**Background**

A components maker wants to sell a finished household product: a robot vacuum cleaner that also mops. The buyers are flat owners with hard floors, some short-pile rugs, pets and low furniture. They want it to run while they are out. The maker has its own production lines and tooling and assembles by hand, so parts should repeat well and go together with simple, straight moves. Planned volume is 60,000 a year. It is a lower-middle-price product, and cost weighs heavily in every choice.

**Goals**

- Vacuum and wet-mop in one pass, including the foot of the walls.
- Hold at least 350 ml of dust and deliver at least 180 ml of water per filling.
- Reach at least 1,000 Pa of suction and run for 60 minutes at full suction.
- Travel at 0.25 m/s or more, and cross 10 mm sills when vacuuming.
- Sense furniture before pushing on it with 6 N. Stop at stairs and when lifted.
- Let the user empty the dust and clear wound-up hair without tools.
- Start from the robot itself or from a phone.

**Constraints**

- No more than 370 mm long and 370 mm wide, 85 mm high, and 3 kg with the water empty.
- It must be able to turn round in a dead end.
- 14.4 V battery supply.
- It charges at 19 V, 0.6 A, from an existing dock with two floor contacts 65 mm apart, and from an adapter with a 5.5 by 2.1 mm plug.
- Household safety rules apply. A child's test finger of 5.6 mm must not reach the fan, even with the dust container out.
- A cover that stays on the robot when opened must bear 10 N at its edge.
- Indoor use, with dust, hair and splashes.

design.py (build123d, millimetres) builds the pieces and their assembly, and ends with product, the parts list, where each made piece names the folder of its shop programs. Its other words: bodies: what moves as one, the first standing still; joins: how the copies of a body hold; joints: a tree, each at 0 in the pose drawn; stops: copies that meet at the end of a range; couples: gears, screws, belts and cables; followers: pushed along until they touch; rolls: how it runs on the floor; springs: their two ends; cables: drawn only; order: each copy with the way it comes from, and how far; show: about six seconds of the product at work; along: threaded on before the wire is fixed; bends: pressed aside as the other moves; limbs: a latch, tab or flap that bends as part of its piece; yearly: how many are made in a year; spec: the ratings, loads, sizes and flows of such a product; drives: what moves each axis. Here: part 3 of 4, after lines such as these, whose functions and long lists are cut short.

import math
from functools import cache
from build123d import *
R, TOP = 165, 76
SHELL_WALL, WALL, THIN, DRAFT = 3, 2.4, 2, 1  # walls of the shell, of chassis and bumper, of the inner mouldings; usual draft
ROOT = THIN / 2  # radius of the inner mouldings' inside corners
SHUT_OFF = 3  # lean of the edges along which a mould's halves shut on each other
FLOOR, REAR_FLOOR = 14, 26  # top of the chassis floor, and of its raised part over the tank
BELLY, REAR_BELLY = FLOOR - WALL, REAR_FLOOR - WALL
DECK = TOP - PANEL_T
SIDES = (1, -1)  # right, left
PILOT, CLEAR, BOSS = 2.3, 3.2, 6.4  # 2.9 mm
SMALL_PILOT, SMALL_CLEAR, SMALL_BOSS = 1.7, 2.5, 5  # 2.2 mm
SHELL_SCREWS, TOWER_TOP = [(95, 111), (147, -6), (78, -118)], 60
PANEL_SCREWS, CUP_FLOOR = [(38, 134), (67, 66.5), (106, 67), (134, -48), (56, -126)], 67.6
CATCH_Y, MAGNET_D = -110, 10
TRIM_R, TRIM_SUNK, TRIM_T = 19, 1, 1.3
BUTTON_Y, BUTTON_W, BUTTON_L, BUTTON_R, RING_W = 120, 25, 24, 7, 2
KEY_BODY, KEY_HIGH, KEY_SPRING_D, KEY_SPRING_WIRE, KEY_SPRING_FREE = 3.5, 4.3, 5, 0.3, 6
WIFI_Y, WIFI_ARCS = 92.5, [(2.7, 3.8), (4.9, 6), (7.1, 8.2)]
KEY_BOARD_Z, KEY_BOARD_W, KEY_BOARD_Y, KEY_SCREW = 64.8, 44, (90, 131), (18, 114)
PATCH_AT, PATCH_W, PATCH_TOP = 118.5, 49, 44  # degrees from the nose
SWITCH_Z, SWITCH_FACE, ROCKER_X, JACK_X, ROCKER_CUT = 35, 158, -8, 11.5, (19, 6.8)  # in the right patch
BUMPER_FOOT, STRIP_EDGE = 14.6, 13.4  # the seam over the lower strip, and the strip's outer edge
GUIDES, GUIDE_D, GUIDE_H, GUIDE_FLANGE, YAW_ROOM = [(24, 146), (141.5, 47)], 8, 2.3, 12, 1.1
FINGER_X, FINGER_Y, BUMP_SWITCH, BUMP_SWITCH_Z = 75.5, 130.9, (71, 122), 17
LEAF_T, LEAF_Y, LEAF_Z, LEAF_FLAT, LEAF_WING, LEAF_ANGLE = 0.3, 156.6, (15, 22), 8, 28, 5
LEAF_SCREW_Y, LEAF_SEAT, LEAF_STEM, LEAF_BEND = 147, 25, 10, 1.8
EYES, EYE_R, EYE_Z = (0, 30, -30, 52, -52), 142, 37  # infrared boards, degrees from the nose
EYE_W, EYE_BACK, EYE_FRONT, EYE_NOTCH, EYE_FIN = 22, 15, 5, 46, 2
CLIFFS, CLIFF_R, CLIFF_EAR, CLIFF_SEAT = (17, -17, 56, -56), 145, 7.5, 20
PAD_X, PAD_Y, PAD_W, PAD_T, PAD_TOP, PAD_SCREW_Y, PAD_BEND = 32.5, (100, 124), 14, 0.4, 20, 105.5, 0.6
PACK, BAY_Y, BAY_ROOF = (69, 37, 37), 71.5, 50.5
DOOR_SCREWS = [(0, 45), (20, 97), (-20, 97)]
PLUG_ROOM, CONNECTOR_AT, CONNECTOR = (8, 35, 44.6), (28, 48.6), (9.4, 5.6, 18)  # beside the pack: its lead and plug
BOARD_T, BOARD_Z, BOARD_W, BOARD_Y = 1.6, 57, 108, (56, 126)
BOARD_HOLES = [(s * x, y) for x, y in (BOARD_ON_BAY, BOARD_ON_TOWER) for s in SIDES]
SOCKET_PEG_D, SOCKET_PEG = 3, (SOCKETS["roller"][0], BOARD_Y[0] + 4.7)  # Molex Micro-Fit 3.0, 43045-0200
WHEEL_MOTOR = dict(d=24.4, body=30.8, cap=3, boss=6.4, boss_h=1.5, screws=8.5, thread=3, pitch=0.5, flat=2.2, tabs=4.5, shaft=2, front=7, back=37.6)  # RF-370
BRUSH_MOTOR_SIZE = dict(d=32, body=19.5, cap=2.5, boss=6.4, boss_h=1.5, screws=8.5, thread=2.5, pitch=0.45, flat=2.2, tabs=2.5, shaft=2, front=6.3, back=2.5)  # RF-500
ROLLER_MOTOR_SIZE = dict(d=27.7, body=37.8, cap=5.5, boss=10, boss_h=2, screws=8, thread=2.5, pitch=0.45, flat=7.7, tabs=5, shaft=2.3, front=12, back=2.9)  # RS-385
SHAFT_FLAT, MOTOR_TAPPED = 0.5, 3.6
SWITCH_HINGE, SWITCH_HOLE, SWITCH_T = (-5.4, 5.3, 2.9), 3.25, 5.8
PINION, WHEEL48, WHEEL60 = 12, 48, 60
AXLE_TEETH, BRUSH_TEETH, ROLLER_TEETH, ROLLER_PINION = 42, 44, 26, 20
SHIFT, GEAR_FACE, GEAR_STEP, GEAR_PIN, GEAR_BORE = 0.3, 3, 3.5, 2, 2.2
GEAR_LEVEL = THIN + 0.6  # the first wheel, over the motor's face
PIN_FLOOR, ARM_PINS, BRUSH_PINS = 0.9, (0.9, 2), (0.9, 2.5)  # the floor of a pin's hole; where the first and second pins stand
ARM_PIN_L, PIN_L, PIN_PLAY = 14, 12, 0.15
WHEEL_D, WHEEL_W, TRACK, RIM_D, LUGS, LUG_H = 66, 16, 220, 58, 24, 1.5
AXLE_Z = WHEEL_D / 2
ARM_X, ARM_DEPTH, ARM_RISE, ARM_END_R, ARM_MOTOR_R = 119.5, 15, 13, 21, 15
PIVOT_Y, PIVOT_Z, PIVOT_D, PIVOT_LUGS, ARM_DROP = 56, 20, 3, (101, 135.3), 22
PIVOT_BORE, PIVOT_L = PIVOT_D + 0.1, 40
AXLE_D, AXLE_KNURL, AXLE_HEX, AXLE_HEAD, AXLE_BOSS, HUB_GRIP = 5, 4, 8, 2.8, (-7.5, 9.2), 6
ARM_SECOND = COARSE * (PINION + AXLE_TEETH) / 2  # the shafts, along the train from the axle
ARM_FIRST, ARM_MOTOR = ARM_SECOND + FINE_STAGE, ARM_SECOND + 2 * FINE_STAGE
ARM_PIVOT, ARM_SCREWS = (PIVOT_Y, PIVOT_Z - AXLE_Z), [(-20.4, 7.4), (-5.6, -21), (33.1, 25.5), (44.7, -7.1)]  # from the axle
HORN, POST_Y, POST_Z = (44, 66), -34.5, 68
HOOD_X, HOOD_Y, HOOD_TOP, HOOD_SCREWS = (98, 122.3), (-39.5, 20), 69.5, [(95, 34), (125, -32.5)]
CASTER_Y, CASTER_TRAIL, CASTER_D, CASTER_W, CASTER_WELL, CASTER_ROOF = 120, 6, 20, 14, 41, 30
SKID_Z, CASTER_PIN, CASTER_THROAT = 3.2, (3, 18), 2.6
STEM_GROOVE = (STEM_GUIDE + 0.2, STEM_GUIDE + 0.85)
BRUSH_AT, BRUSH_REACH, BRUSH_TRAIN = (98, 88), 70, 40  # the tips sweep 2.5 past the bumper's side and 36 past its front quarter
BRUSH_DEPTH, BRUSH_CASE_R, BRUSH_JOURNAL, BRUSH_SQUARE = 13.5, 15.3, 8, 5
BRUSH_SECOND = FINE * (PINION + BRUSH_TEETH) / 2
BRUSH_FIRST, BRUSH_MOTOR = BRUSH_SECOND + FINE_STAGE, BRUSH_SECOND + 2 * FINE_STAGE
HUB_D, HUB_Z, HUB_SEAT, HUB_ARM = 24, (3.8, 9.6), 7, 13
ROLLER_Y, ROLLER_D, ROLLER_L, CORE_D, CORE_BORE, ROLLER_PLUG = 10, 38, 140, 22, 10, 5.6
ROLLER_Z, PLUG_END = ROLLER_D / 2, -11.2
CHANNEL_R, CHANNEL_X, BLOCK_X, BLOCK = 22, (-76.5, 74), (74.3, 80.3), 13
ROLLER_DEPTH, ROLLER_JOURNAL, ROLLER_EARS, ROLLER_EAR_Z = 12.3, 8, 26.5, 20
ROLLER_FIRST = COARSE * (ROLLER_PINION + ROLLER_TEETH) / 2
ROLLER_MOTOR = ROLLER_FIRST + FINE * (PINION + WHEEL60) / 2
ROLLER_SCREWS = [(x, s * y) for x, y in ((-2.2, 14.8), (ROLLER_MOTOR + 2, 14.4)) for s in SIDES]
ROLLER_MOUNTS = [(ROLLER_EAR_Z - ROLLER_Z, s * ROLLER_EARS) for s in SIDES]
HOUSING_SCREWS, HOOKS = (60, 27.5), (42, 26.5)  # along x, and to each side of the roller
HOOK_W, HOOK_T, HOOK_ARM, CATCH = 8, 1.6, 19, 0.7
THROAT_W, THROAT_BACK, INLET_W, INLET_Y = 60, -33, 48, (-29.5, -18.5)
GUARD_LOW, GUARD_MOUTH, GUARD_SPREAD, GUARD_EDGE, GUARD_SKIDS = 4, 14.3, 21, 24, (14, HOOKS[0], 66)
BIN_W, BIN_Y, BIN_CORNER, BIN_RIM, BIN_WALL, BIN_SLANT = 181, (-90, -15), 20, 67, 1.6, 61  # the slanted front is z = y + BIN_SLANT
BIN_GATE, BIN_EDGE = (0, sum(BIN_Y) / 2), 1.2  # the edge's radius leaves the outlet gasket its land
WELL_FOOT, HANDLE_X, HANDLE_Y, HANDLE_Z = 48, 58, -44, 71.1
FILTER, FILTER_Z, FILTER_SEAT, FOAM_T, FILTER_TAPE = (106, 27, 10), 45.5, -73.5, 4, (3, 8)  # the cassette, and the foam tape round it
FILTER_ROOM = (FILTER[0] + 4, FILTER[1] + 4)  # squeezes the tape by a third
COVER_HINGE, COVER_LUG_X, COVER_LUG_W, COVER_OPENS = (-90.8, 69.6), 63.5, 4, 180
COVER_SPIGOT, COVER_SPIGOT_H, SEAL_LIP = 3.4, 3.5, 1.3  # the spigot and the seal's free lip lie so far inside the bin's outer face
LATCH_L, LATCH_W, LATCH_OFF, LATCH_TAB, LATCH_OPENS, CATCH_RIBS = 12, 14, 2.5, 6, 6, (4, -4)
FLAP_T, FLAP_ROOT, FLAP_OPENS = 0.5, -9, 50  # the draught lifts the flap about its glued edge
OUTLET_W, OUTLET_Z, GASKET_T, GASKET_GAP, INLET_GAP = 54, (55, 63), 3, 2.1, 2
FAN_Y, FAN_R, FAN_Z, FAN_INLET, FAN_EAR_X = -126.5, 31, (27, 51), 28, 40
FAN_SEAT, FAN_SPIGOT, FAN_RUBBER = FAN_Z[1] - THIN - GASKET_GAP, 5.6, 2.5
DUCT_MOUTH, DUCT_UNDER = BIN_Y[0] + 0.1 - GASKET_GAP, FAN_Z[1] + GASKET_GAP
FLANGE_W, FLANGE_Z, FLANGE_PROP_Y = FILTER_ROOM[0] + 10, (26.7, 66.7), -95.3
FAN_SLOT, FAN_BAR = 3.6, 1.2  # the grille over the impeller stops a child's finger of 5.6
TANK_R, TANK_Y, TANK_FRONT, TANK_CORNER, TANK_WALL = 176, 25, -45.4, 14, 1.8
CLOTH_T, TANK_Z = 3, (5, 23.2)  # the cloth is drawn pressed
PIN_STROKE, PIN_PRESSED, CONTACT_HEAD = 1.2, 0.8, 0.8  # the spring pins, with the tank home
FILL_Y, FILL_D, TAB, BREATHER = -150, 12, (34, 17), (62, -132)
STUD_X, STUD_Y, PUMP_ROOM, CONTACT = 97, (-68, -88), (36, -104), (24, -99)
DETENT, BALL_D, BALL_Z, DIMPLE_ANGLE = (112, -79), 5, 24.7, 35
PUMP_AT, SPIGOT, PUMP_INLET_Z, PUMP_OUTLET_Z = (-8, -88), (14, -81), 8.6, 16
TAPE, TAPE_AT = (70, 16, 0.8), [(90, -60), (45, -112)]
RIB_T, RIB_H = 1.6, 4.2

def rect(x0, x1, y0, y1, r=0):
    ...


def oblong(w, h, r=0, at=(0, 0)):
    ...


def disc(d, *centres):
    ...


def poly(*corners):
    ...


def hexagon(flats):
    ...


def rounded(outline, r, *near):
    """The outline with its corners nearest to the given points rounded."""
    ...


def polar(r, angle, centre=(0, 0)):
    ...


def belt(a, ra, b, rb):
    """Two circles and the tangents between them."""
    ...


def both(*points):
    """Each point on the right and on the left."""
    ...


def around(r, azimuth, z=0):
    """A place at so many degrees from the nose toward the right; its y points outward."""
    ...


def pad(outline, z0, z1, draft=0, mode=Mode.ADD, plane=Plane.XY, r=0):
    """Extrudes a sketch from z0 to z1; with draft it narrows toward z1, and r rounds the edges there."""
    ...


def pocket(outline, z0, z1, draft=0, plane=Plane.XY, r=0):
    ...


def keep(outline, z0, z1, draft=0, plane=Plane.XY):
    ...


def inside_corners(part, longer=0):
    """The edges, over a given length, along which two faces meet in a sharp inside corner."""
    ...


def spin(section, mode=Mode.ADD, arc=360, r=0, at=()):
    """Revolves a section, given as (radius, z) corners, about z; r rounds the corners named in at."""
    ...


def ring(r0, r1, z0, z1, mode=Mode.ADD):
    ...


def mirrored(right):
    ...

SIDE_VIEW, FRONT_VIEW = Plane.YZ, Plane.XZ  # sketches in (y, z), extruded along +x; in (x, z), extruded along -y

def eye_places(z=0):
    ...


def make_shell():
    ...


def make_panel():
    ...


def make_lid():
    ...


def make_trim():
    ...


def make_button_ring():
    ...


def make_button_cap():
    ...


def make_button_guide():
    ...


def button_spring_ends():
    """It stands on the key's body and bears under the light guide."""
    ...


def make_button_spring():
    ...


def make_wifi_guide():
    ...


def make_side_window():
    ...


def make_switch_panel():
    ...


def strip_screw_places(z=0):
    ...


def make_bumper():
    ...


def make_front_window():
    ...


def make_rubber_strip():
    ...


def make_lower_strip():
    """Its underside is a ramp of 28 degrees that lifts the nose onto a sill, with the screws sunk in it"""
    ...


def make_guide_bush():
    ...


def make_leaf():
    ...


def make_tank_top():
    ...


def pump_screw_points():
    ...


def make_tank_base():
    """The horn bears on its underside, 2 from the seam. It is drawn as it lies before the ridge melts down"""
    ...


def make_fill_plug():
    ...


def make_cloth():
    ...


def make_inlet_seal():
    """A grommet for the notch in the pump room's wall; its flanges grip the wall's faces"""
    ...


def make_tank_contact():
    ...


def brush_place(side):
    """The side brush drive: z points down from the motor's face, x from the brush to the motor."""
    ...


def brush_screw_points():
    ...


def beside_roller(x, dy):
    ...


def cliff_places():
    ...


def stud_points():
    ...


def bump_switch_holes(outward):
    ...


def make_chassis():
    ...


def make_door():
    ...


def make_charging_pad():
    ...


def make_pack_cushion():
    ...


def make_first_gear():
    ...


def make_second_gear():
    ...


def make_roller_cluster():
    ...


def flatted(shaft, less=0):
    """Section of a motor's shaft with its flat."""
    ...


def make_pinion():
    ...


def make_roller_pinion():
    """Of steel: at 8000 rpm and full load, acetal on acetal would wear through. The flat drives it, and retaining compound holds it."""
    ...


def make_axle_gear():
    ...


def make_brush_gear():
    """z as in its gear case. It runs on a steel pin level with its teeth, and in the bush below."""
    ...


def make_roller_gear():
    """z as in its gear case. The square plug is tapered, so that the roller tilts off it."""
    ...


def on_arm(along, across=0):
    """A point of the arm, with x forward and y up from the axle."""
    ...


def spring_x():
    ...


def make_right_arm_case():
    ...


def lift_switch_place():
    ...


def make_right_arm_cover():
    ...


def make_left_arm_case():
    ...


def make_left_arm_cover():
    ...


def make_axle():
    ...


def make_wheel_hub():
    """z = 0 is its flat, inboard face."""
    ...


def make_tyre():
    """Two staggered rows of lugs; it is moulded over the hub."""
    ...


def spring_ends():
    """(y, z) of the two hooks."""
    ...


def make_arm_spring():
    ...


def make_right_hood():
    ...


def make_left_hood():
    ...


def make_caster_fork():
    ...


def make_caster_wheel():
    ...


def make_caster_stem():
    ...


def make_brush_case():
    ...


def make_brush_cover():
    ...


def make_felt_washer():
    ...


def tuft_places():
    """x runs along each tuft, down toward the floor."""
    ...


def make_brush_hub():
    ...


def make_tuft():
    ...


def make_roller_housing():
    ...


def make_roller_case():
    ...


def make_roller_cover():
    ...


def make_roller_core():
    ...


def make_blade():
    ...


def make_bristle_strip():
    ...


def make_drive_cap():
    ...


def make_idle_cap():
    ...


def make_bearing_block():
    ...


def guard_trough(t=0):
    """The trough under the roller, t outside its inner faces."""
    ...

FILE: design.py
def guard_hook():
    """y counts from the roller's axis."""
    (x, y), catch = HOOKS, FLOOR + THIN + 0.15
    start, end, face = x - HOOK_W / 2, x + HOOK_W / 2, y + HOOK_T
    barb = face + 0.2 + CATCH
    with BuildPart() as hook:
        pad(poly((y, BELLY), (face, BELLY), (face + 0.12, catch), (barb, catch), (barb, catch + 0.5), (face - 0.4, catch + 2.7), (y + 0.2, catch + 2.7)), start, end, plane=SIDE_VIEW)
        keep(rect(start, end, -R, R), BELLY, REAR_FLOOR, SHUT_OFF)
    return hook.part


def guard_latch():
    """A spring arm behind the guard, with a finger tab below. Its tip has 2.5 of room, which draws the whole barb back by 1.1 or more."""
    (x, y), under = HOOKS, BELLY - THIN
    root, start, end, face = x - HOOK_ARM, x - HOOK_W / 2, x + HOOK_W / 2, y + HOOK_T
    with BuildPart() as latch:
        add(guard_hook())
        pad(rect(root - 4, end, y, face) + rect(root - 4, root, GUARD_EDGE - 1, face), BELLY, under)
        pad(rect(root - 4, end, y, face), under, under - 2.4, DRAFT)
        pad(rect(start, end, y, face), under, GUARD_LOW + 1, DRAFT)
    return latch.part


def guard_front():
    """A fixed hook, from which the guard tilts off, and skids of 27 degrees that lift it over a sill."""
    (x, y), under = HOOKS, BELLY - THIN
    with BuildPart() as front:
        pad(poly((GUARD_MOUTH + THIN, GUARD_LOW), (GUARD_MOUTH + 1.35 * THIN, GUARD_LOW), (y + HOOK_T, under), (GUARD_SPREAD, under)), 0, R, plane=SIDE_VIEW)
        keep(Sketch() + [oblong(RIB_T, 2 * R, at=(at, 0)) for at in GUARD_SKIDS], under, GUARD_LOW, DRAFT)
        pad(Sketch() + [rect(at - RIB_T / 2, at + RIB_T / 2, GUARD_EDGE - 1, y + HOOK_T) for at in GUARD_SKIDS], BELLY, under)
        pad(rect(x - HOOK_W / 2, x + HOOK_W / 2, GUARD_EDGE - 1, y + HOOK_T), BELLY, under)
        add(guard_hook())
    return front.part


def guard_edges():
    return [Location((0, ROLLER_Y), turn) for turn in (0, 180)]


def make_guard():
    under = BELLY - THIN
    with BuildPart() as guard:
        pad(rect(CHANNEL_X[0] + 0.5, BLOCK_X[1] + 3, ROLLER_Y - GUARD_EDGE, ROLLER_Y + GUARD_EDGE, 2), BELLY, under)
        add(guard_trough(THIN))
        pad(rect(BLOCK_X[0], BLOCK_X[1], ROLLER_Y - 1, ROLLER_Y + 1), BELLY, ROLLER_Z - BLOCK / 2)  # carries the bearing block
        add(guard_trough(), mode=Mode.SUBTRACT)
        pocket(rect(CHANNEL_X[0], -ROLLER_L / 2, ROLLER_Y - 4.5, ROLLER_Y + 4.5), BELLY, BELLY - 0.9)  # under the drive's nose
        for edge, half in zip(guard_edges(), (guard_front(), guard_latch())):  # both thumbs push the latches forward to free the guard
            with Locations(edge):
                add([half, mirrored(half)])
    return guard.part


def make_floor_lip():
    with BuildPart() as lip:
        pad(rect(-ROLLER_L / 2, ROLLER_L / 2, -4.4, 6.8, 0.5), 0, 1)
    return lip.part


# ================================================================ bin, duct and gaskets
def bin_plan(t=0):
    x, rear, front = BIN_W / 2 - t, BIN_Y[0] + t, BIN_Y[1] - t
    return rounded(rounded(rect(-x, x, rear, front), BIN_CORNER - t, *both((x, rear))), 8 - t, *both((x, front)))


def bin_body(t=0):
    slant = BIN_SLANT + math.sqrt(2) * t
    with BuildPart() as body:
        pad(bin_plan(t), BIN_RIM, REAR_FLOOR + t, DRAFT)
        pocket(poly((-slant, 0), (0, 0), (0, slant)), -R, R, plane=SIDE_VIEW)
    return body.part


def latch_place():
    """x points away from the bin's front wall."""
    return Location((0, BIN_Y[1], BIN_RIM), (0, 0, 90))


def catch_plan():
    return Sketch() + [rect(-2, LATCH_OFF + 2, y - 0.9, y + 0.9) for y in CATCH_RIBS]


def filter_box():
    """The outside of the filter's pocket, in the bin's rear wall."""
    half = FILTER_ROOM[0] / 2 + 2
    with BuildPart() as box:
        pad(rect(-half, half, BIN_Y[0] + 1, FILTER_SEAT + 1.9), REAR_FLOOR + BIN_WALL, FILTER_Z + FILTER_ROOM[1] / 2 + 1.7, 0.55)
    return box.part


def filter_pocket():
    """It opens to the rear, so that the clean side meets only the duct's gasket; four windows in its floor carry the foam."""
    pitch = FILTER[0] / 4
    with BuildPart() as room:
        with Locations(*[((k - 1.5) * pitch, 0) for k in range(4)]):
            pad(oblong(pitch - 2, FILTER[1], 1.5, (0, FILTER_Z)), -FILTER_SEAT, -FILTER_SEAT - 3, 3, plane=FRONT_VIEW)
        add(filter_box(), mode=Mode.INTERSECT)
        with BuildPart() as seat:
            pad(oblong(*FILTER_ROOM, 1.5, (0, FILTER_Z)), -FILTER_SEAT, 30 - BIN_Y[0], -0.55, plane=FRONT_VIEW)
            fillet(seat.faces().sort_by(Axis.Y)[-1].edges(), BIN_WALL / 2)
    return room.part


def make_bin():
    (y, z), half = COVER_HINGE, COVER_LUG_W / 2
    with BuildPart() as lug:
        pad(belt((y, z), 2.15, (y, z - 6), 2.25) & rect(-R, 0, BIN_RIM, TOP), -half, half, plane=SIDE_VIEW)
        keep(oblong(2 * half, 2 * R), BIN_RIM, TOP, 0.6)
        pocket(disc(2.2, COVER_HINGE), -half, half, plane=SIDE_VIEW)
    with BuildPart() as gusset:
        pad(poly((y - 2.19, BIN_RIM), (BIN_Y[0] + 0.6, BIN_RIM - 6), (BIN_Y[0] + 0.6, BIN_RIM)), -half, half, plane=SIDE_VIEW)
        keep(oblong(2 * half, 2 * R), BIN_RIM, BIN_RIM - 6, 0.6)
    with BuildPart() as catch:
        pad(poly((-0.8, 0), (0, 0), (LATCH_OFF + 1, 1 - LATCH_L), (LATCH_OFF + 1, -LATCH_L), (-0.8, -LATCH_L)), -LATCH_W, LATCH_W, plane=FRONT_VIEW)
        keep(catch_plan(), 0, -LATCH_L, 0.6)
    with BuildPart() as tub:
        add(bin_body())
        fillet([e for e in tub.edges() if (e @ 0.5).Z < BIN_RIM - 1 and abs((e % 0.5).Z) < 0.99], BIN_EDGE)  # along floor and slant
        add(bin_body(BIN_WALL), mode=Mode.SUBTRACT)
        add(filter_box())
        fillet(inside_corners(tub.part), BIN_WALL / 2)
        add(filter_pocket(), mode=Mode.SUBTRACT)
        pocket(rect(-FILTER_ROOM[0] / 2, FILTER_ROOM[0] / 2, BIN_Y[0] + 2.5, FILTER_SEAT, 1.5), REAR_FLOOR, FILTER_Z - FILTER_ROOM[1] / 2 - BIN_WALL - 0.1, DRAFT, r=BIN_WALL / 2)
        pocket(rect(-INLET_W / 2, INLET_W / 2, *INLET_Y, 3), REAR_FLOOR, BIN_RIM)
        with Locations(*both((COVER_LUG_X, 0))):  # the cover's hinge
            add([lug.part, gusset.part])
        with Locations(latch_place()):
            add(catch.part)
    return tub.part


def cover_lug_x():
    return COVER_LUG_X + COVER_LUG_W + 0.2


def latch_window():
    return rect(LATCH_OFF - 0.5, LATCH_OFF + 1.35, -LATCH_W / 2, LATCH_W / 2)


def make_bin_cover():
    """It hinges at the rear. One latch shuts it; a fingertip pulls the latch's tab forward."""
    top, hook, (y, z), half = BIN_RIM + BIN_WALL, -LATCH_L - 0.15, COVER_HINGE, COVER_LUG_W / 2
    arm = [(1.35, 0), (2.7, 0), (2.45, hook - LATCH_TAB), (1.35, hook - LATCH_TAB), (1.3, hook - 3), (1 - CATCH, hook - 0.6), (1 - CATCH, hook), (1.12, hook)]
    heel = 2 * y - BIN_Y[0]  # meets the bin's rear wall when the cover lies open
    with BuildPart() as latch:
        pad(poly(*[(LATCH_OFF + x, h) for x, h in arm]), -LATCH_W / 2, LATCH_W / 2, plane=FRONT_VIEW)
        keep(oblong(20, LATCH_W), 0, hook - LATCH_TAB, SHUT_OFF)
    with BuildPart() as lug:
        stem = poly((BIN_Y[0], BIN_RIM), (y + 5.5, BIN_RIM), (y + 5.5, top), (y + 0.8, z + 3.8), (heel + 0.02, z + 3.8), (heel - 0.03, z + 1), (y - 1.2, z - 1.7))
        pad(disc(4.3, COVER_HINGE) + stem, -half, half, plane=SIDE_VIEW)
        keep(oblong(2 * half, 2 * R), BIN_RIM, TOP, 0.6)
    with BuildPart() as cover:
        pad(bin_plan(COVER_SPIGOT), BIN_RIM, BIN_RIM - COVER_SPIGOT_H, 0.6)  # carries the seal
        pocket(bin_plan(COVER_SPIGOT + 1.5), BIN_RIM, BIN_RIM - COVER_SPIGOT_H, -0.6)
        pad(bin_plan(), BIN_RIM, top)
        with Locations(latch_place()):  # the latch, under a window
            pad(rect(-1, LATCH_OFF + 2.7, -LATCH_W / 2 - 3, LATCH_W / 2 + 3), 0, BIN_WALL)
            add(latch.part)
            pocket(latch_window(), 0, BIN_WALL)
        with Locations(*both((COVER_LUG_X, y))):  # room for the bin's lugs
            pocket(oblong(COVER_LUG_W + 0.4, 5), BIN_RIM, top)
        with Locations(*both((cover_lug_x(), 0))):
            add(lug.part)
            pocket(disc(1.98, COVER_HINGE), -half, half, plane=SIDE_VIEW)
        with Locations(*both((HANDLE_X - 4.4, HANDLE_Y))):  # lugs for the handle; by them the shut lid holds the bin on its gasket
            pad(belt((0, HANDLE_Z), DECK - 0.15 - HANDLE_Z, (0, top), 3.1) & rect(-5, 5, top, TOP), -2, 2, plane=SIDE_VIEW)
            pocket(disc(2.2, (0, HANDLE_Z)), -2, 2, plane=SIDE_VIEW)
    return cover.part


def make_cover_seal():
    """Stretched over the cover's spigot. Its lip wipes the bin's wall, 0.3 pressed, so it needs no clamping. z = 0 is the bin's rim."""
    with BuildPart() as seal:
        pad(bin_plan(COVER_SPIGOT - 0.9), 0, 0.3 - COVER_SPIGOT_H)
        pad(bin_plan(SEAL_LIP), -1.8, -2.6)
        pocket(bin_plan(COVER_SPIGOT + 0.15), 0, -COVER_SPIGOT_H)
    return seal.part


def make_handle():
    """It folds toward the rear, and its heels stop it upright; the origin lies on its pivot."""
    rest, reach = BIN_RIM + BIN_WALL - HANDLE_Z, 38
    with BuildPart() as handle:
        pad(rect(-HANDLE_X - 2.2, HANDLE_X + 2.2, -reach, reach, 12) - rect(2.2 - HANDLE_X, HANDLE_X - 2.2, 8 - reach, reach, 7), rest, rest + 3)
        keep(rect(-R, R, -R, -2.8), rest, 3)
        with Locations(*both((HANDLE_X, 0))):
            pad(disc(4.6) + poly((0, -2.3), (-rest, 0), (-rest, 2.3), (0, 2.3), (-6, rest + 3), (-6, rest), (-2.8, rest)), -2.2, 2.2, plane=SIDE_VIEW)
            pocket(disc(1.98), -2.2, 2.2, plane=SIDE_VIEW)
    return handle.part


def make_flap():
    with BuildPart() as flap:
        pad(rect(-INLET_W / 2 - 3, INLET_W / 2 + 3, -14, 9, 2), 0, FLAP_T)
    return flap.part


def make_prefilter():
    with BuildPart() as foam:
        pad(oblong(*FILTER_ROOM, 1.5), 0, FOAM_T)
    return foam.part


def make_inlet_gasket():
    slope = math.sqrt(2) * (INLET_Y[1] - INLET_Y[0])
    with BuildPart() as gasket:
        pad(oblong(INLET_W + 10, slope + 10, 4) - oblong(INLET_W, slope, 3), 0, GASKET_T)
    return gasket.part


def make_outlet_gasket():
    high = FLANGE_Z[1] - FLANGE_Z[0]
    with BuildPart() as gasket:
        pad(oblong(FLANGE_W, high, 3) - oblong(FILTER_ROOM[0], high - 6.6, 2), 0, GASKET_T)
    return gasket.part


def make_fan_gasket():
    with BuildPart() as gasket:
        ring(FAN_INLET / 2, FAN_INLET / 2 + 4.5, 0, GASKET_T)
    return gasket.part


def make_fan_mount():
    with BuildPart() as washer:
        ring(FAN_SPIGOT / 2 + 0.1, 6, 0, FAN_RUBBER)
    return washer.part


def duct_plan(t=0):
    r, half, front = FAN_INLET / 2 + 5 - t, OUTLET_W / 2 + 1.8 - t, DUCT_MOUTH - 1 + 1.5 * t
    return disc(2 * r, (0, FAN_Y)) + poly((-half, front), polar(r, 195, (0, FAN_Y)), polar(r, -15, (0, FAN_Y)), (half, front))


def duct_passage():
    low, high = OUTLET_Z
    with BuildPart() as passage:
        pad(duct_plan(THIN), low - 1, high + 2)
        keep(poly((DUCT_MOUTH + 2, low - 0.1), (FAN_Y - 20, low + 0.5), (FAN_Y - 20, high), (DUCT_MOUTH + 2, high + 0.6)), -R, R, plane=SIDE_VIEW)
        fillet([e for e in passage.edges() if (e @ 0.5).Y < DUCT_MOUTH and abs((e % 0.5).Z) < 0.5], ROOT)  # along floor and roof
    return passage.part

def on_flange(z):
    """(y, z) on the face of the duct's flange, which leans with the bin's rear wall."""
    return DUCT_MOUTH + (BIN_RIM - z) * math.tan(math.radians(DRAFT)), z


def make_duct():
    (low, high), back, half = FLANGE_Z, on_flange(DUCT_UNDER)[0] - THIN - 0.3, FLANGE_W / 2
    edge = [(half - 0.3, low), (half, DUCT_UNDER), (half - 0.15, high)]
    slots = Sketch() + [oblong(FAN_SLOT, FAN_INLET, at=((k - 2.5) * (FAN_SLOT + FAN_BAR), FAN_Y)) for k in range(6)]
    with BuildPart() as duct:
        pad(poly(on_flange(low), on_flange(high), (back + 0.15, high), (back, DUCT_UNDER), (back + 0.3, low)), -half, half, plane=SIDE_VIEW)
        keep(poly(*edge, *[(-x, z) for x, z in edge[::-1]]), 0, R, plane=FRONT_VIEW)
        pad(duct_plan(), DUCT_UNDER, OUTLET_Z[1] + 2.4, DRAFT)
        fillet(inside_corners(duct.part, OUTLET_W), ROOT)  # over and under the passage, at the flange
        pad(belt((-FAN_EAR_X, FAN_Y), 6, (FAN_EAR_X, FAN_Y), 6), DUCT_UNDER, DUCT_UNDER + THIN)
        add(duct_passage(), mode=Mode.SUBTRACT)
        pocket(slots & disc(FAN_INLET, (0, FAN_Y)), FAN_Z[1], OUTLET_Z[0] + 1)
        pocket(disc(CLEAR, *both((FAN_EAR_X, FAN_Y))), FAN_Z[1], TOP)
    return duct.part


# ================================================================ circuit boards, bare
def board(outline, *holes):
    with BuildPart() as plate:
        pad(outline - disc(SMALL_CLEAR, *holes), 0, BOARD_T)
    return plate.part


def make_main_board():
    return board(rect(-BOARD_W / 2, BOARD_W / 2, *BOARD_Y, 2) - disc(SOCKET_PEG_D, SOCKET_PEG), *BOARD_HOLES)


def make_button_board():
    return board(rect(-KEY_BOARD_W / 2, KEY_BOARD_W / 2, *KEY_BOARD_Y, 2), *both(KEY_SCREW))


def make_sensor_board():
    return board(rect(-EYE_W / 2, EYE_W / 2, -EYE_BACK, EYE_FRONT, 1), (0, 0))


# ================================================================ bought parts
def screw(d, length, head, high, point):
    with BuildPart() as part:
        spin([(0, -length), (d / 2 - 0.5 * point if point > 1 else d / 2 - point, -length), (d / 2, point - length), (d / 2, 0), (head / 2, 0), (head / 2, 0.55 * high), (0.32 * head, high), (0, high)])
        pocket(oblong(0.5 * head, 0.14 * head) + oblong(0.14 * head, 0.5 * head), high, 0.35 * high)
    return part.part


def dowel(d, length):
    with BuildPart() as pin:
        spin([(0, 0), (0.4 * d, 0), (d / 2, d / 10), (d / 2, length - d / 10), (0.4 * d, length), (0, length)])
    return pin.part


def clevis_pin(d, length):
    """The origin lies under its head; the shank points to -z."""
    with BuildPart() as pin:
        spin([(0, -length), (d / 2 - 0.5, -length), (d / 2, 1 - length), (d / 2, 0), (d / 2 + 1, 0), (d / 2 + 1, 0.5), (d / 2 + 0.5, 1), (0, 1)])
    return pin.part


def sleeve(bore, outside, length):
    with BuildPart() as part:
        ring(bore / 2, outside / 2, 0, length)
    return part.part


def magnet(high):
    with BuildPart() as part:
        pad(disc(MAGNET_D), 0, high)
    return part.part


def make_e_clip():
    with BuildPart() as clip:
        pad(disc(7) - disc(3.2) - poly((0, 1.35), (4, 1.9), (4, -1.9), (0, -1.35)), 0, 0.6)
    return clip.part


def motor_can(m):
    with BuildPart() as can:
        pad(disc(m["d"]), 0, m["cap"] - m["body"])
        fillet(can.faces().sort_by(Axis.Z)[-1].edges(), 0.9)
        pad(disc(m["d"] - 1), m["cap"] - m["body"], -m["body"])
        pad(disc(m["boss"]), -m["body"] - 1.5, m["boss_h"])
        with Locations(*both((m["d"] / 3, 0))):  # terminals
            pad(oblong(0.4, 2.4), -m["body"], -m["body"] - m["tabs"])
        pocket(disc(m["shaft"] + 0.04), -m["back"] - 0.1, m["boss_h"])
        pocket(disc(m["thread"], (0, m["screws"]), (0, -m["screws"])), 0, -MOTOR_TAPPED)
    return can.part


def motor_shaft(m):
    with BuildPart() as shaft:
        pad(disc(m["shaft"]), -m["back"], m["flat"])
        pad(flatted(m["shaft"]), m["flat"], m["front"])
        chamfer(shaft.faces().sort_by(Axis.Z)[-1].edges(), 0.3)
    return shaft.part


def make_encoder_board():
    """In the motor's coordinates."""
    face = -WHEEL_MOTOR["body"] - 1.5
    with BuildPart() as plate:
        pad(disc(22) - disc(3), face, face - BOARD_T)
        with Locations(*both((WHEEL_MOTOR["d"] / 3, 0))):
            pocket(oblong(0.45, 2.45), face, face - BOARD_T)
        with PolarLocations(8.2, 2, 45, 180):  # two Hall sensors
            pad(oblong(1.5, 4), face - BOARD_T, face - BOARD_T - 3)
        pad(rect(-5.5, 5.5, -9.4, -6.8), face - BOARD_T, face - BOARD_T - 3.4)  # socket
    return plate.part


def make_switch_case():
    with BuildPart() as case:
        pad(rect(-6.4, 6.4, -1.5, 5, 0.4) - disc(2, *both((SWITCH_HOLE, 0))), 0, SWITCH_T)
        pocket(rect(-2.75, -0.25, 2.2, 5), 2.05, 3.75)
        pad(disc(1.4, SWITCH_HINGE[:2]), 0, 5.8)  # ears for the lever's pivot
        pocket(disc(1.5, SWITCH_HINGE[:2]), 1.2, 4.6)
        pocket(disc(0.7, SWITCH_HINGE[:2]), 0, 5.8)
        with Locations((-5.08, 0), (0, 0), (5.08, 0)):
            pad(rect(-0.25, 0.25, -5, -1.5), 2.3, 3.5)
    return case.part


def make_switch_lever():
    with BuildPart() as lever:
        with Locations(Location(SWITCH_HINGE, (0, 0, 12.5))):
            pad(disc(1.2) + rect(0, 10.8, -0.15, 0.15), -1.6, 1.6)
            pad(disc(0.6), -2.7, 2.7)
        pad(disc(1.6, (-1.5, 2.9)), -4, -6.06, plane=FRONT_VIEW)  # the plunger
    return lever.part


def make_key_body():
    with BuildPart() as body:
        pad(oblong(6, 6), 0, KEY_BODY)
        pocket(disc(3.7), KEY_BODY, 2.45)
        pad(oblong(9, 0.7, at=(0, 2.25)) + oblong(9, 0.7, at=(0, -2.25)), 0, 0.3)
    return body.part


def make_key_button():
    with BuildPart() as button:
        pad(disc(3.5), 2.7, KEY_HIGH)
    return button.part


def make_rocker_housing():
    width, depth = ROCKER_CUT[0] - 0.3, ROCKER_CUT[1] - 0.3
    with BuildPart() as housing:
        pad(oblong(21, 9.5, 1), 0, 1.5)
        pad(oblong(width, depth), 0, -10.5)
        for s in SIDES:  # snap wedges
            pad(poly((s * (width / 2 - 0.05), -1.3), (s * (width / 2 + 0.7), -2.4), (s * (width / 2 - 0.05), -6.8)), -1.9, 1.9, plane=FRONT_VIEW)
        pocket(oblong(15.3, 4.8), -4, 1.5)
        pocket(disc(1.3, (0, 0.75)), -2.85, 2.85, plane=FRONT_VIEW)
        pad(oblong(0.8, 4.8) + oblong(0.8, 4.8, at=(7, 0)), -10.5, -16.5)
    return housing.part


def make_rocker():
    with BuildPart() as rocker:
        with Locations(Location((0, 0, 0.75), (0, -11, 0))):
            pad(disc(15) & poly((0, 1.05), (7.5, 2.1), (7.5, -2), (-7.5, -2), (-7.5, 2.1)), -2.25, 2.25, plane=FRONT_VIEW)
            pad(disc(1.2), -2.8, 2.8, plane=FRONT_VIEW)
    return rocker.part


def make_jack():
    with BuildPart() as jack:
        spin([(0, 2), (1, 2), (1, -7), (2.85, -7), (2.85, 2), (5, 2), (5, 0), (4, 0), (4, -8), (3.25, -8), (3.25, -13), (0, -13)])
    return jack.part


def make_jack_nut():
    with BuildPart() as nut:
        pad(hexagon(13) - disc(8), 0, 4)
    return nut.part


def make_pack():
    length, side, _ = PACK
    with BuildPart() as pack:
        pad(oblong(side, side, 9.2, (0, side / 2)), -length / 2, length / 2, plane=SIDE_VIEW)
    return pack.part


def make_cliff_sensor():
    with BuildPart() as sensor:
        pad(oblong(16, 7, 1), FLOOR, FLOOR + 9.5)
        pad(oblong(13, 4.6, 1), FLOOR, BELLY + 0.4)
        pocket(disc(3.2, (-3.4, 0), (3.4, 0)), BELLY, BELLY + 1.5)  # emitter and receiver
        pad(belt((0, -CLIFF_EAR), 2.8, (0, 0), 3.4) - disc(SMALL_CLEAR, (0, -CLIFF_EAR)), CLIFF_SEAT, CLIFF_SEAT + 1.6)
    return sensor.part


def make_blower():
    """z = 0 is its underside; it blows toward -y."""
    high = FAN_Z[1] - FAN_Z[0]
    with BuildPart() as housing:
        pad(disc(2 * FAN_R) + rect(-FAN_R, -7, -FAN_R + 2, 0), 0, high)
        pad(belt((-FAN_EAR_X, 0), 6, (FAN_EAR_X, 0), 6) - disc(FAN_SPIGOT + 0.6, *both((FAN_EAR_X, 0))), high - THIN, high)
        pocket(disc(2 * FAN_R - 3) + rect(1.5 - FAN_R, -8.5, -FAN_R, 0), 1.5, high - 1.5)
        pocket(disc(FAN_INLET), high - 1.5, high)
        pad(disc(30), 1.5, 11)  # the brushless motor and its driver
        pocket(disc(3.04), 2, 11)
    return housing.part


def make_impeller():
    with BuildPart() as impeller:
        pad(disc(3), 2.1, 15)
        pad(disc(51), 11.3, 12.5)
        with PolarLocations(0, 9):
            pad(poly((12, 0), (13, 0.4), (20, -8), (20.5, -14.6), (19.6, -15), (19, -8.4)), 12.5, 21.8)
    return impeller.part


def make_filter():
    """The origin lies in the middle of its clean face; y points to the dusty side."""
    (width, high, deep), count = FILTER, 40
    folds = [((k / count - 0.5) * (width - 4), 0.5 + k % 2 * (deep - 2)) for k in range(count + 1)]
    with BuildPart() as cassette:
        pad(rect(-width / 2, width / 2, 0, deep), -high / 2, high / 2)
        pocket(rect(2 - width / 2, width / 2 - 2, 0, deep), 1.5 - high / 2, high / 2 - 1.5)
        pad(poly(*folds, *[(x, y + 1) for x, y in folds[::-1]]), 1.5 - high / 2, high / 2 - 1.5)  # pleats
        pad(rect(-0.8, 0.8, -1.5, 1), -high / 2, high / 2)  # the rib by which it is pulled out
    return cassette.part


def make_filter_seal():
    thick, wide = FILTER_TAPE
    with BuildPart() as tape:
        pad(oblong(FILTER[0] + 2 * thick, FILTER[1] + 2 * thick, thick) - oblong(*FILTER[:2]), -wide / 2, wide / 2)
    return tape.part


def make_vent_patch():
    with BuildPart() as patch:
        pad(disc(8), 0, 0.3)
    return patch.part


def make_pump():
    """The origin lies under its head's rear face."""
    inlet, outlet = PUMP_INLET_Z - TANK_Z[0], PUMP_OUTLET_Z - TANK_Z[0]
    with BuildPart() as pump:
        pad(rect(-7, 7, 0, 14, 1), 0, 14.5)
        pad(disc(12, (0, 7)), -14, -34, plane=FRONT_VIEW)
        pad(belt((-11, 20), 3, (11, 20), 3) - disc(SMALL_CLEAR, (-11, 20), (11, 20)), 6, 7.6)
        pad(disc(3, (0, inlet)), 0, 5, plane=FRONT_VIEW)
        pad(disc(3, (SPIGOT[1] - PUMP_AT[1], outlet)), 7, 12, plane=SIDE_VIEW)
        pocket(disc(1.6, (0, inlet)), -7, 5, plane=FRONT_VIEW)
        pocket(disc(1.6, (SPIGOT[1] - PUMP_AT[1], outlet)), -0.8, 12, plane=SIDE_VIEW)
        pocket(disc(6, (0, SPIGOT[1] - PUMP_AT[1])), 2, 12.5)
    return pump.part


def make_strainer():
    """Its stem passes the seal and takes the suction hose; z points into the water."""
    with BuildPart() as strainer:
        spin([(0.8, -6), (1.5, -6), (1.5, 1.1), (3.3, 1.1), (3.3, 12), (2.5, 12), (2.5, 2.1), (0.8, 2.1)])
    return strainer.part


def make_pressure_hose():
    """From the pump's outlet, along x and down onto the spigot, which stands on the origin. Its thick wall keeps the bend from kinking."""
    bend, start, high, grip = 5.5, PUMP_AT[0] + 8 - SPIGOT[0], PUMP_OUTLET_Z - TANK_Z[0], 4.2
    with BuildPart() as hose:
        with BuildLine(Plane.XZ):
            FilletPolyline((start, high), (0, high), (0, 1), radius=bend)
        with BuildSketch(Plane((start, 0, high), z_dir=(1, 0, 0))):
            Circle(2)
            Circle(1, mode=Mode.SUBTRACT)
        sweep()
        for at, end, plane in (((0, high), start, SIDE_VIEW), ((0, 0), 1, Plane.XY)):  # its ends, stretched over outlet and spigot
            pad(disc(4.6, at), end, end + grip, plane=plane)
            pocket(disc(2.8, at), end, end + grip, plane=plane)
    return hose.part


def make_spring_pin_barrel():
    with BuildPart() as barrel:
        spin([(1.25, REAR_BELLY), (2.6, REAR_BELLY), (2.6, REAR_BELLY + 0.6), (2, REAR_BELLY + 0.6), (2, REAR_FLOOR + 5.6), (0.6, REAR_FLOOR + 5.6),
              (0.6, REAR_FLOOR + 8), (0, REAR_FLOOR + 8), (0, REAR_FLOOR + 3.6), (1.25, REAR_FLOOR + 3.6)])
    return barrel.part


def make_spring_pin_plunger():
    with BuildPart() as plunger:
        pad(disc(2.4), TANK_Z[1], REAR_FLOOR + 3.6 - PIN_STROKE + PIN_PRESSED)
        fillet(plunger.faces().sort_by(Axis.Z)[0].edges(), 1)
    return plunger.part


def make_plunger_sleeve():
    with BuildPart() as case:
        spin([(2.55, 0), (3.25, 0), (3.25, 1), (3, 1), (3, 6.6), (2.7, 7), (0, 7), (0, 6.4), (2.55, 6.4)])
    return case.part


def make_plunger_ball():
    with BuildPart() as ball:
        Sphere(BALL_D / 2)
    return ball.part


def make_pack_connector():
    """The panel socket with the pack's plug in it, as one piece"""
    width, depth, length = CONNECTOR
    with BuildPart() as connector:
        pad(oblong(width, depth), 3, -length)
        pad(oblong(width + 2.4, depth + 1.4, 0.5), 0, 1)
        for s in SIDES:  # snap wedges
            pad(poly((s * width / 2, 0.3 - WALL), (s * (width / 2 + 0.7), -WALL - 0.8), (s * width / 2, -WALL - 5)), -1.9, 1.9, plane=FRONT_VIEW)
    return connector.part


def make_tape():
    with BuildPart() as tape:
        pad(oblong(*TAPE[:2]), 0, TAPE[2])
    return tape.part


# ================================================================ places
OVER = Rot(180, 0, 0)
ALONG_X, TO_FRONT, TO_REAR = Rot(0, 90, 0), Rot(-90, 0, 0), Rot(90, 0, 0)  # they lay a piece's z along +x, +y, -y
HALF_TOOTH = 180 / PINION
SWITCH_PANEL = around(0, PATCH_AT)
ROCKER = SWITCH_PANEL * Pos(ROCKER_X, SWITCH_FACE, SWITCH_Z) * TO_FRONT
JACK = SWITCH_PANEL * Pos(JACK_X, SWITCH_FACE, SWITCH_Z) * TO_FRONT
ROLLER = Location(Plane((0, ROLLER_Y, ROLLER_Z), x_dir=(0, 0, 1), z_dir=(-1, 0, 0)))
ROLLER_DRIVE = ROLLER * Pos(0, 0, -CHANNEL_X[0])
BEARING = Pos(BLOCK_X[0], ROLLER_Y, ROLLER_Z) * ALONG_X
CASTER_AXLE = Pos(0, CASTER_Y - CASTER_TRAIL, CASTER_D / 2) * ALONG_X
BUMP_SWITCHES = [Pos(*BUMP_SWITCH, BUMP_SWITCH_Z), Location((-BUMP_SWITCH[0], BUMP_SWITCH[1], BUMP_SWITCH_Z + SWITCH_T), (0, 180, 0))]
STRAINER = Pos(PUMP_AT[0], PUMP_ROOM[1], PUMP_INLET_Z) * TO_REAR
BOARD_TOP, KEY_BOARD_TOP = BOARD_Z + BOARD_T, KEY_BOARD_Z + BOARD_T


def arm_place(side):
    """z points outboard from the motor's face, y up."""
    return Location(Plane((side * ARM_X, 0, AXLE_Z), x_dir=(0, side, 0), z_dir=(side, 0, 0)))


def on_arms(z, *points, turn=0):
    """Places on the right arm, then their mirror images on the left one."""
    return [arm_place(s) * Location((s * x, y, z), (0, 0, 90 + s * (turn - 90))) for s in SIDES for x, y in points]


def wheel_train(along, z, turn=0):
    return on_arms(z, on_arm(along), turn=ARM_RISE + turn)


def brush_train(along, z, turn=0):
    return [brush_place(s) * Location((along, 0, z), (0, 0, turn)) for s in SIDES]


def encoder_places():
    """Both with their sockets upward."""
    right, left = wheel_train(ARM_MOTOR, 0)
    return [right * Rot(0, 0, 180), left]


def lift_switch_places():
    place = lift_switch_place()
    x, y, z = place.position
    return [arm_place(s) * Location((s * x, y, z), (0, 0, s * place.orientation.Z)) for s in SIDES]


def hub_places():
    return [Location((s * BRUSH_AT[0], BRUSH_AT[1], 0), (0, 0, 90 + s * BRUSH_TRAIN)) for s in SIDES]


def on_slant(y, off):
    """A place on the bin's slanted front, so far inside its outer face."""
    return Location((0, y, y + BIN_SLANT + math.sqrt(2) * off), (45, 0, 0))


def lip_place():
    rise = math.degrees(math.atan2(BELLY - GUARD_LOW, GUARD_MOUTH - GUARD_SPREAD))
    return Location((0, ROLLER_Y - GUARD_MOUTH - 1.35 * THIN, GUARD_LOW), (rise, 0, 0))


def from_above(z, points):
    return [Pos(*p, z) for p in points]


def from_below(z, points):
    return [Pos(*p, z) * OVER for p in points]


def motor_screws(places, motor):
    return [place * Pos(0, s * motor["screws"], THIN) for place in places for s in SIDES]


def copies(piece, places):
    return [place * piece for place in places]


FLAP = on_slant(sum(INLET_Y) / 2, BIN_WALL)


if __name__ == "__main__":
    big_screw, long_screw = screw(2.9, 9.5, 5.5, 2.4, 2.3), screw(2.9, 13, 5.5, 2.4, 2.3)
    small_screw, tiny_screw, motor_screw = screw(2.2, 6.5, 4.2, 1.8, 1.8), screw(1.7, 10, 3.2, 1.4, 1.36), screw(2.5, 5, 5, 2.1, 0.3)
    first_gear, pinion, switch_case, switch_lever = make_first_gear(), make_pinion(), make_switch_case(), make_switch_lever()
    assembly = Compound(children=[
        Location() * make_chassis(),  # Chassis-1
        Location() * make_shell(),  # Shell-1
        Location() * make_panel(),  # Top panel-1
        Location() * make_lid(),  # Lid-1
        Pos(0, 0, TOP - TRIM_SUNK) * make_trim(),  # Trim-1
        Pos(0, BUTTON_Y, DECK) * make_button_ring(),  # Button ring-1
        Pos(0, BUTTON_Y, DECK) * make_button_cap(),  # Button cap-1
        Pos(0, BUTTON_Y, DECK) * make_button_guide(),  # Button light guide-1
        Pos(0, WIFI_Y, DECK) * make_wifi_guide(),  # Wifi light guide-1
        Pos(0, 0, KEY_BOARD_Z) * make_button_board(),  # Button board-1
        Pos(0, BUTTON_Y, KEY_BOARD_TOP) * make_key_body(),  # Key-1
        Pos(0, BUTTON_Y, KEY_BOARD_TOP) * make_key_button(),  # Key button-1
        Pos(0, BUTTON_Y, button_spring_ends()[0]) * make_button_spring(),  # Button spring-1
        *copies(small_screw, from_below(KEY_BOARD_Z, both(KEY_SCREW))),  # Button board screw
        *copies(small_screw, from_below(CUP_FLOOR - THIN, both(*PANEL_SCREWS))),  # Panel screw
        *copies(big_screw, from_below(TOWER_TOP - WALL, both(*SHELL_SCREWS))),  # Shell screw
        Pos(0, CATCH_Y, DECK - 3) * magnet(3),  # Catch magnet-1
        Pos(0, CATCH_Y, DECK) * magnet(1),  # Lid magnet-1
        around(0, -PATCH_AT) * make_side_window(),  # Side window-1
        SWITCH_PANEL * make_switch_panel(),  # Switch panel-1
        ROCKER * make_rocker_housing(),  # Power switch-1
        ROCKER * make_rocker(),  # Rocker-1
        JACK * make_jack(),  # Charging jack-1
        JACK * Pos(0, 0, -5.6) * make_jack_nut(),  # Jack nut-1
        *copies(make_sensor_board(), eye_places(EYE_Z)),  # Sensor board
        *copies(small_screw, [p * OVER for p in eye_places(EYE_Z)]),  # Sensor screw

        Location() * make_bumper(),  # Bumper-1
        Location() * make_front_window(),  # Front window-1
        Location() * make_rubber_strip(),  # Rubber strip-1
        Location() * make_lower_strip(),  # Lower strip-1
        *copies(small_screw, [p * OVER for p in strip_screw_places(STRIP_EDGE)]),  # Strip screw
        *copies(make_guide_bush(), from_above(BELLY, both(*GUIDES)) + from_above(REAR_BELLY, stud_points())),  # Guide bush
        *copies(small_screw, from_below(BELLY - 1.6, both(*GUIDES)) + from_below(REAR_BELLY - 1.6, stud_points())),  # Guide screw
        Location() * make_leaf(),  # Bumper leaf-1
        Pos(0, LEAF_SCREW_Y, LEAF_SEAT + LEAF_T) * big_screw,  # Leaf screw-1
        *copies(switch_case, BUMP_SWITCHES),  # Bump switch
        *copies(switch_lever, BUMP_SWITCHES),  # Bump lever
        *copies(tiny_screw, from_above(BUMP_SWITCH_Z + SWITCH_T, bump_switch_holes(-1))),  # Bump switch screw
        *copies(make_cliff_sensor(), cliff_places()),  # Cliff sensor
        *copies(small_screw, [p * Pos(0, -CLIFF_EAR, CLIFF_SEAT + 1.6) for p in cliff_places()]),  # Cliff screw

        Pos(0, 0, BOARD_Z) * make_main_board(),  # Main board-1
        *copies(small_screw, from_above(BOARD_TOP, BOARD_HOLES)),  # Board screw
        Pos(0, BAY_Y, BELLY + 0.5) * make_pack(),  # Battery pack-1
        Pos(0, BAY_Y + 4, BELLY + 0.5 + PACK[2]) * make_pack_cushion(),  # Pack cushion-1
        Pos(*CONNECTOR_AT, BAY_ROOF + WALL) * make_pack_connector(),  # Pack connector-1
        Location() * make_door(),  # Battery door-1
        *copies(small_screw, from_below(BELLY - THIN, DOOR_SCREWS)),  # Door screw
        *copies(make_charging_pad(), from_above(0, both((PAD_X, 0)))),  # Charging pad
        *copies(small_screw, from_below(BELLY - PAD_T, both((PAD_X, PAD_SCREW_Y)))),  # Pad screw

        arm_place(1) * make_right_arm_case(),  # Right arm case-1
        arm_place(-1) * make_left_arm_case(),  # Left arm case-1
        arm_place(1) * make_right_arm_cover(),  # Right arm cover-1
        arm_place(-1) * make_left_arm_cover(),  # Left arm cover-1
        *copies(small_screw, on_arms(ARM_DEPTH + THIN, *ARM_SCREWS)),  # Arm screw
        *copies(motor_can(WHEEL_MOTOR), wheel_train(ARM_MOTOR, 0)),  # Wheel motor
        *copies(motor_shaft(WHEEL_MOTOR), wheel_train(ARM_MOTOR, 0, HALF_TOOTH)),  # Wheel motor shaft
        *copies(screw(3, 5, 5.6, 2.4, 0.36), motor_screws(wheel_train(ARM_MOTOR, 0), WHEEL_MOTOR)),  # Wheel motor screw
        *copies(make_encoder_board(), encoder_places()),  # Encoder
        *copies(sleeve(WHEEL_MOTOR["shaft"] - 0.04, 12, 2.5), wheel_train(ARM_MOTOR, 0.2 - WHEEL_MOTOR["back"])),  # Encoder magnet
        *copies(pinion, wheel_train(ARM_MOTOR, THIN + 0.2, HALF_TOOTH) + brush_train(BRUSH_MOTOR, THIN + 0.2, HALF_TOOTH)),  # Pinion
        *copies(first_gear, wheel_train(ARM_FIRST, GEAR_LEVEL, HALF_TOOTH)),  # First gear
        *copies(make_second_gear(), wheel_train(ARM_SECOND, GEAR_LEVEL + GEAR_STEP, HALF_TOOTH)),  # Second gear
        *copies(dowel(GEAR_PIN, ARM_PIN_L), wheel_train(ARM_FIRST, ARM_PINS[0]) + wheel_train(ARM_SECOND, ARM_PINS[1])),  # Arm gear pin
        *copies(make_axle_gear(), wheel_train(0, AXLE_BOSS[1] + 0.2)),  # Axle gear
        *copies(make_axle(), wheel_train(0, 0)),  # Axle
        *copies(sleeve(AXLE_D, 9, 5), wheel_train(0, AXLE_BOSS[0]) + wheel_train(0, AXLE_BOSS[1] - 5)),  # Axle bush
        *copies(make_wheel_hub(), on_arms((TRACK - WHEEL_W) / 2 - ARM_X, (0, 0))),  # Wheel hub
        *copies(make_tyre(), on_arms((TRACK - WHEEL_W) / 2 - ARM_X, (0, 0))),  # Tyre
        *copies(switch_case, lift_switch_places()),  # Lift switch
        *copies(switch_lever, lift_switch_places()),  # Lift lever
        *copies(tiny_screw, [place * Pos(-s * SWITCH_HOLE, 0, SWITCH_T) for s, place in zip(SIDES, lift_switch_places())]),  # Lift switch screw
        *copies(clevis_pin(PIVOT_D, PIVOT_L), on_arms(PIVOT_LUGS[1] + 4.05 - ARM_X, ARM_PIVOT)),  # Pivot pin
        *copies(make_arm_spring(), [Pos(s * spring_x(), *spring_ends()[0]) * TO_REAR for s in SIDES]),  # Arm spring
        *copies(big_screw, from_above(POST_Z, both((spring_x(), POST_Y)))),  # Spring screw
        Location() * make_right_hood(),  # Right hood-1
        Location() * make_left_hood(),  # Left hood-1
        *copies(big_screw, from_below(BELLY, both(*HOOD_SCREWS))),  # Hood screw

        Pos(0, CASTER_Y, 0) * make_caster_fork(),  # Caster fork-1
        Pos(0, CASTER_Y, 0) * make_caster_stem(),  # Caster stem-1
        Pos(0, CASTER_Y, STEM_GROOVE[0]) * make_e_clip(),  # Caster clip-1
        CASTER_AXLE * make_caster_wheel(),  # Caster wheel-1
        CASTER_AXLE * Pos(0, 0, -CASTER_PIN[1] / 2) * dowel(*CASTER_PIN),  # Caster pin-1

        *copies(make_brush_case(), brush_train(0, 0)),  # Brush case
        *copies(make_brush_cover(), brush_train(0, 0)),  # Brush cover
        *copies(sleeve(BRUSH_JOURNAL, 10, 4), brush_train(0, BRUSH_DEPTH)),  # Brush bush
        *copies(long_screw, from_below(BELLY, brush_screw_points())),  # Brush case screw
        *copies(motor_can(BRUSH_MOTOR_SIZE), brush_train(BRUSH_MOTOR, 0)),  # Brush motor
        *copies(motor_shaft(BRUSH_MOTOR_SIZE), brush_train(BRUSH_MOTOR, 0, HALF_TOOTH)),  # Brush motor shaft
        *copies(motor_screw, motor_screws(brush_train(BRUSH_MOTOR, 0), BRUSH_MOTOR_SIZE)),  # Brush motor screw
        *copies(first_gear, brush_train(BRUSH_FIRST, GEAR_LEVEL, HALF_TOOTH) + brush_train(BRUSH_SECOND, GEAR_LEVEL + GEAR_STEP, HALF_TOOTH)),  # First gear
        *copies(dowel(GEAR_PIN, PIN_L), brush_train(BRUSH_FIRST, BRUSH_PINS[0]) + brush_train(BRUSH_SECOND, BRUSH_PINS[1]) + [ROLLER_DRIVE * Pos(ROLLER_FIRST, 0, PIN_FLOOR)] + brush_train(0, PIN_FLOOR)),  # Gear pin
        *copies(make_brush_gear(), brush_train(0, 0)),  # Brush gear
        *copies(make_felt_washer(), from_above(HUB_Z[1], both(BRUSH_AT))),  # Felt washer
        *copies(make_brush_hub(), hub_places()),  # Brush hub
        *copies(make_tuft(), [hub * tuft for hub in hub_places() for tuft in tuft_places()]),  # Tuft
        *copies(small_screw, from_below(HUB_SEAT - 1.2, both(BRUSH_AT))),  # Hub screw

        Location() * make_roller_housing(),  # Roller housing-1
        *copies(big_screw, from_below(BELLY, beside_roller(*HOUSING_SCREWS))),  # Housing screw
        ROLLER_DRIVE * make_roller_case(),  # Roller case-1
        ROLLER_DRIVE * make_roller_cover(),  # Roller cover-1
        *copies(small_screw, [ROLLER_DRIVE * p for p in from_above(ROLLER_DEPTH + THIN, ROLLER_SCREWS)]),  # Roller cover screw
        *copies(small_screw, [ROLLER_DRIVE * p for p in from_above(THIN, ROLLER_MOUNTS)]),  # Roller case screw
        ROLLER_DRIVE * Pos(ROLLER_MOTOR, 0) * motor_can(ROLLER_MOTOR_SIZE),  # Roller motor-1
        ROLLER_DRIVE * Pos(ROLLER_MOTOR, 0) * motor_shaft(ROLLER_MOTOR_SIZE),  # Roller motor shaft-1
        *copies(motor_screw, motor_screws([ROLLER_DRIVE * Pos(ROLLER_MOTOR, 0)], ROLLER_MOTOR_SIZE)),  # Roller motor screw
        ROLLER_DRIVE * Pos(ROLLER_MOTOR, 0, THIN + 5.7) * make_roller_pinion(),  # Roller pinion-1
        ROLLER_DRIVE * Location((ROLLER_FIRST, 0, THIN + 8.9), (180, 0, 180 / ROLLER_PINION)) * make_roller_cluster(),  # Roller cluster-1
        ROLLER_DRIVE * make_roller_gear(),  # Roller gear-1
        ROLLER_DRIVE * Pos(0, 0, -6) * sleeve(ROLLER_JOURNAL, 12, 8),  # Roller bush-1
        ROLLER * make_roller_core(),  # Roller core-1
        *copies(make_blade(), [ROLLER * Rot(0, 0, a) for a in (0, 180)]),  # Blade
        *copies(make_bristle_strip(), [ROLLER * Rot(0, 0, a) for a in (90, 270)]),  # Bristle strip
        ROLLER * Pos(0, 0, ROLLER_L / 2) * OVER * make_drive_cap(),  # Drive cap-1
        ROLLER * Pos(0, 0, -ROLLER_L / 2) * make_idle_cap(),  # Idle cap-1
        BEARING * sleeve(4, 5.6, 4),  # Bearing inner ring-1
        BEARING * sleeve(5.7, 9, 4),  # Bearing outer ring-1
        BEARING * make_bearing_block(),  # Bearing block-1
        Location() * make_guard(),  # Roller guard-1
        lip_place() * make_floor_lip(),  # Floor lip-1

        Location() * make_bin(),  # Bin-1
        Location() * make_bin_cover(),  # Bin cover-1
        Pos(0, 0, BIN_RIM) * make_cover_seal(),  # Cover seal-1
        *copies(dowel(2, 8), [Pos(s * (COVER_LUG_X + cover_lug_x()) / 2 - 4, *COVER_HINGE) * ALONG_X for s in SIDES]),  # Cover pin
        Pos(0, HANDLE_Y, HANDLE_Z) * make_handle(),  # Bin handle-1
        *copies(dowel(2, 8), [Pos(s * (HANDLE_X - 2.2) - 4, HANDLE_Y, HANDLE_Z) * ALONG_X for s in SIDES]),  # Handle pin
        FLAP * make_flap(),  # Dust flap-1

        Pos(0, FILTER_SEAT, FILTER_Z) * TO_REAR * make_prefilter(),  # Foam filter-1
        Pos(0, FILTER_SEAT - FOAM_T - FILTER[2], FILTER_Z) * make_filter(),  # Pleated filter-1
        Pos(0, FILTER_SEAT - FOAM_T - FILTER[2] / 2, FILTER_Z) * TO_REAR * make_filter_seal(),  # Filter seal-1
        on_slant(sum(INLET_Y) / 2 + 1.5, -INLET_GAP) * make_inlet_gasket(),  # Inlet gasket-1
        Pos(0, *on_flange(sum(FLANGE_Z) / 2)) * Rot(DRAFT, 0, 0) * TO_FRONT * make_outlet_gasket(),  # Outlet gasket-1
        Location() * make_duct(),  # Duct-1
        Pos(0, FAN_Y, FAN_Z[1]) * make_fan_gasket(),  # Blower gasket-1
        Pos(0, FAN_Y, FAN_Z[0]) * make_blower(),  # Blower-1
        Pos(0, FAN_Y, FAN_Z[0]) * make_impeller(),  # Impeller-1
        *copies(make_fan_mount(), [Pos(x, y, z + (GASKET_GAP - FAN_RUBBER) / 2) for z in (FAN_SEAT, FAN_Z[1]) for x, y in both((FAN_EAR_X, FAN_Y))]),  # Blower mount
        *copies(big_screw, from_above(DUCT_UNDER + THIN, both((FAN_EAR_X, FAN_Y)))),  # Blower screw

        *copies(make_spring_pin_barrel(), from_above(0, both(CONTACT))),  # Spring pin
        *copies(make_spring_pin_plunger(), from_above(0, both(CONTACT))),  # Spring pin plunger
        *copies(make_plunger_sleeve(), from_above(REAR_BELLY, both(DETENT))),  # Ball plunger
        *copies(make_plunger_ball(), from_above(BALL_Z, both(DETENT))),  # Plunger ball
        Location() * make_tank_top(),  # Tank-1
        Location() * make_tank_base(),  # Tank base-1
        Pos(0, FILL_Y, TANK_Z[1] - 2) * make_fill_plug(),  # Fill plug-1
        *copies(make_tank_contact(), from_above(TANK_Z[1] - CONTACT_HEAD, both(CONTACT))),  # Tank contact
        *copies(make_vent_patch(), from_below(TANK_Z[1] - TANK_WALL, both(BREATHER))),  # Vent membrane
        Pos(*PUMP_AT, TANK_Z[0]) * make_pump(),  # Pump-1
        *copies(small_screw, from_above(TANK_Z[0] + 7.6, pump_screw_points())),  # Pump screw
        Pos(*SPIGOT, TANK_Z[0]) * make_pressure_hose(),  # Pressure hose-1
        Pos(PUMP_AT[0], PUMP_AT[1] - 1, PUMP_INLET_Z) * TO_REAR * sleeve(2.8, 4.6, 12),  # Suction hose-1
        STRAINER * make_inlet_seal(),  # Inlet seal-1
        STRAINER * make_strainer(),  # Strainer-1
        *copies(make_tape(), from_above(CLOTH_T, both(*TAPE_AT))),  # Hook tape
        Location() * make_cloth(),  # Mop cloth-1
    ])


# ================================================================ product
def made(folder, material, finish, **more):
    return {"folder": folder, "material": material, "finish": finish, **more}


def unit(name, finish, material, grams, **more):
    return {"bought": name, "finish": finish, "material": material, "grams": grams, **more}
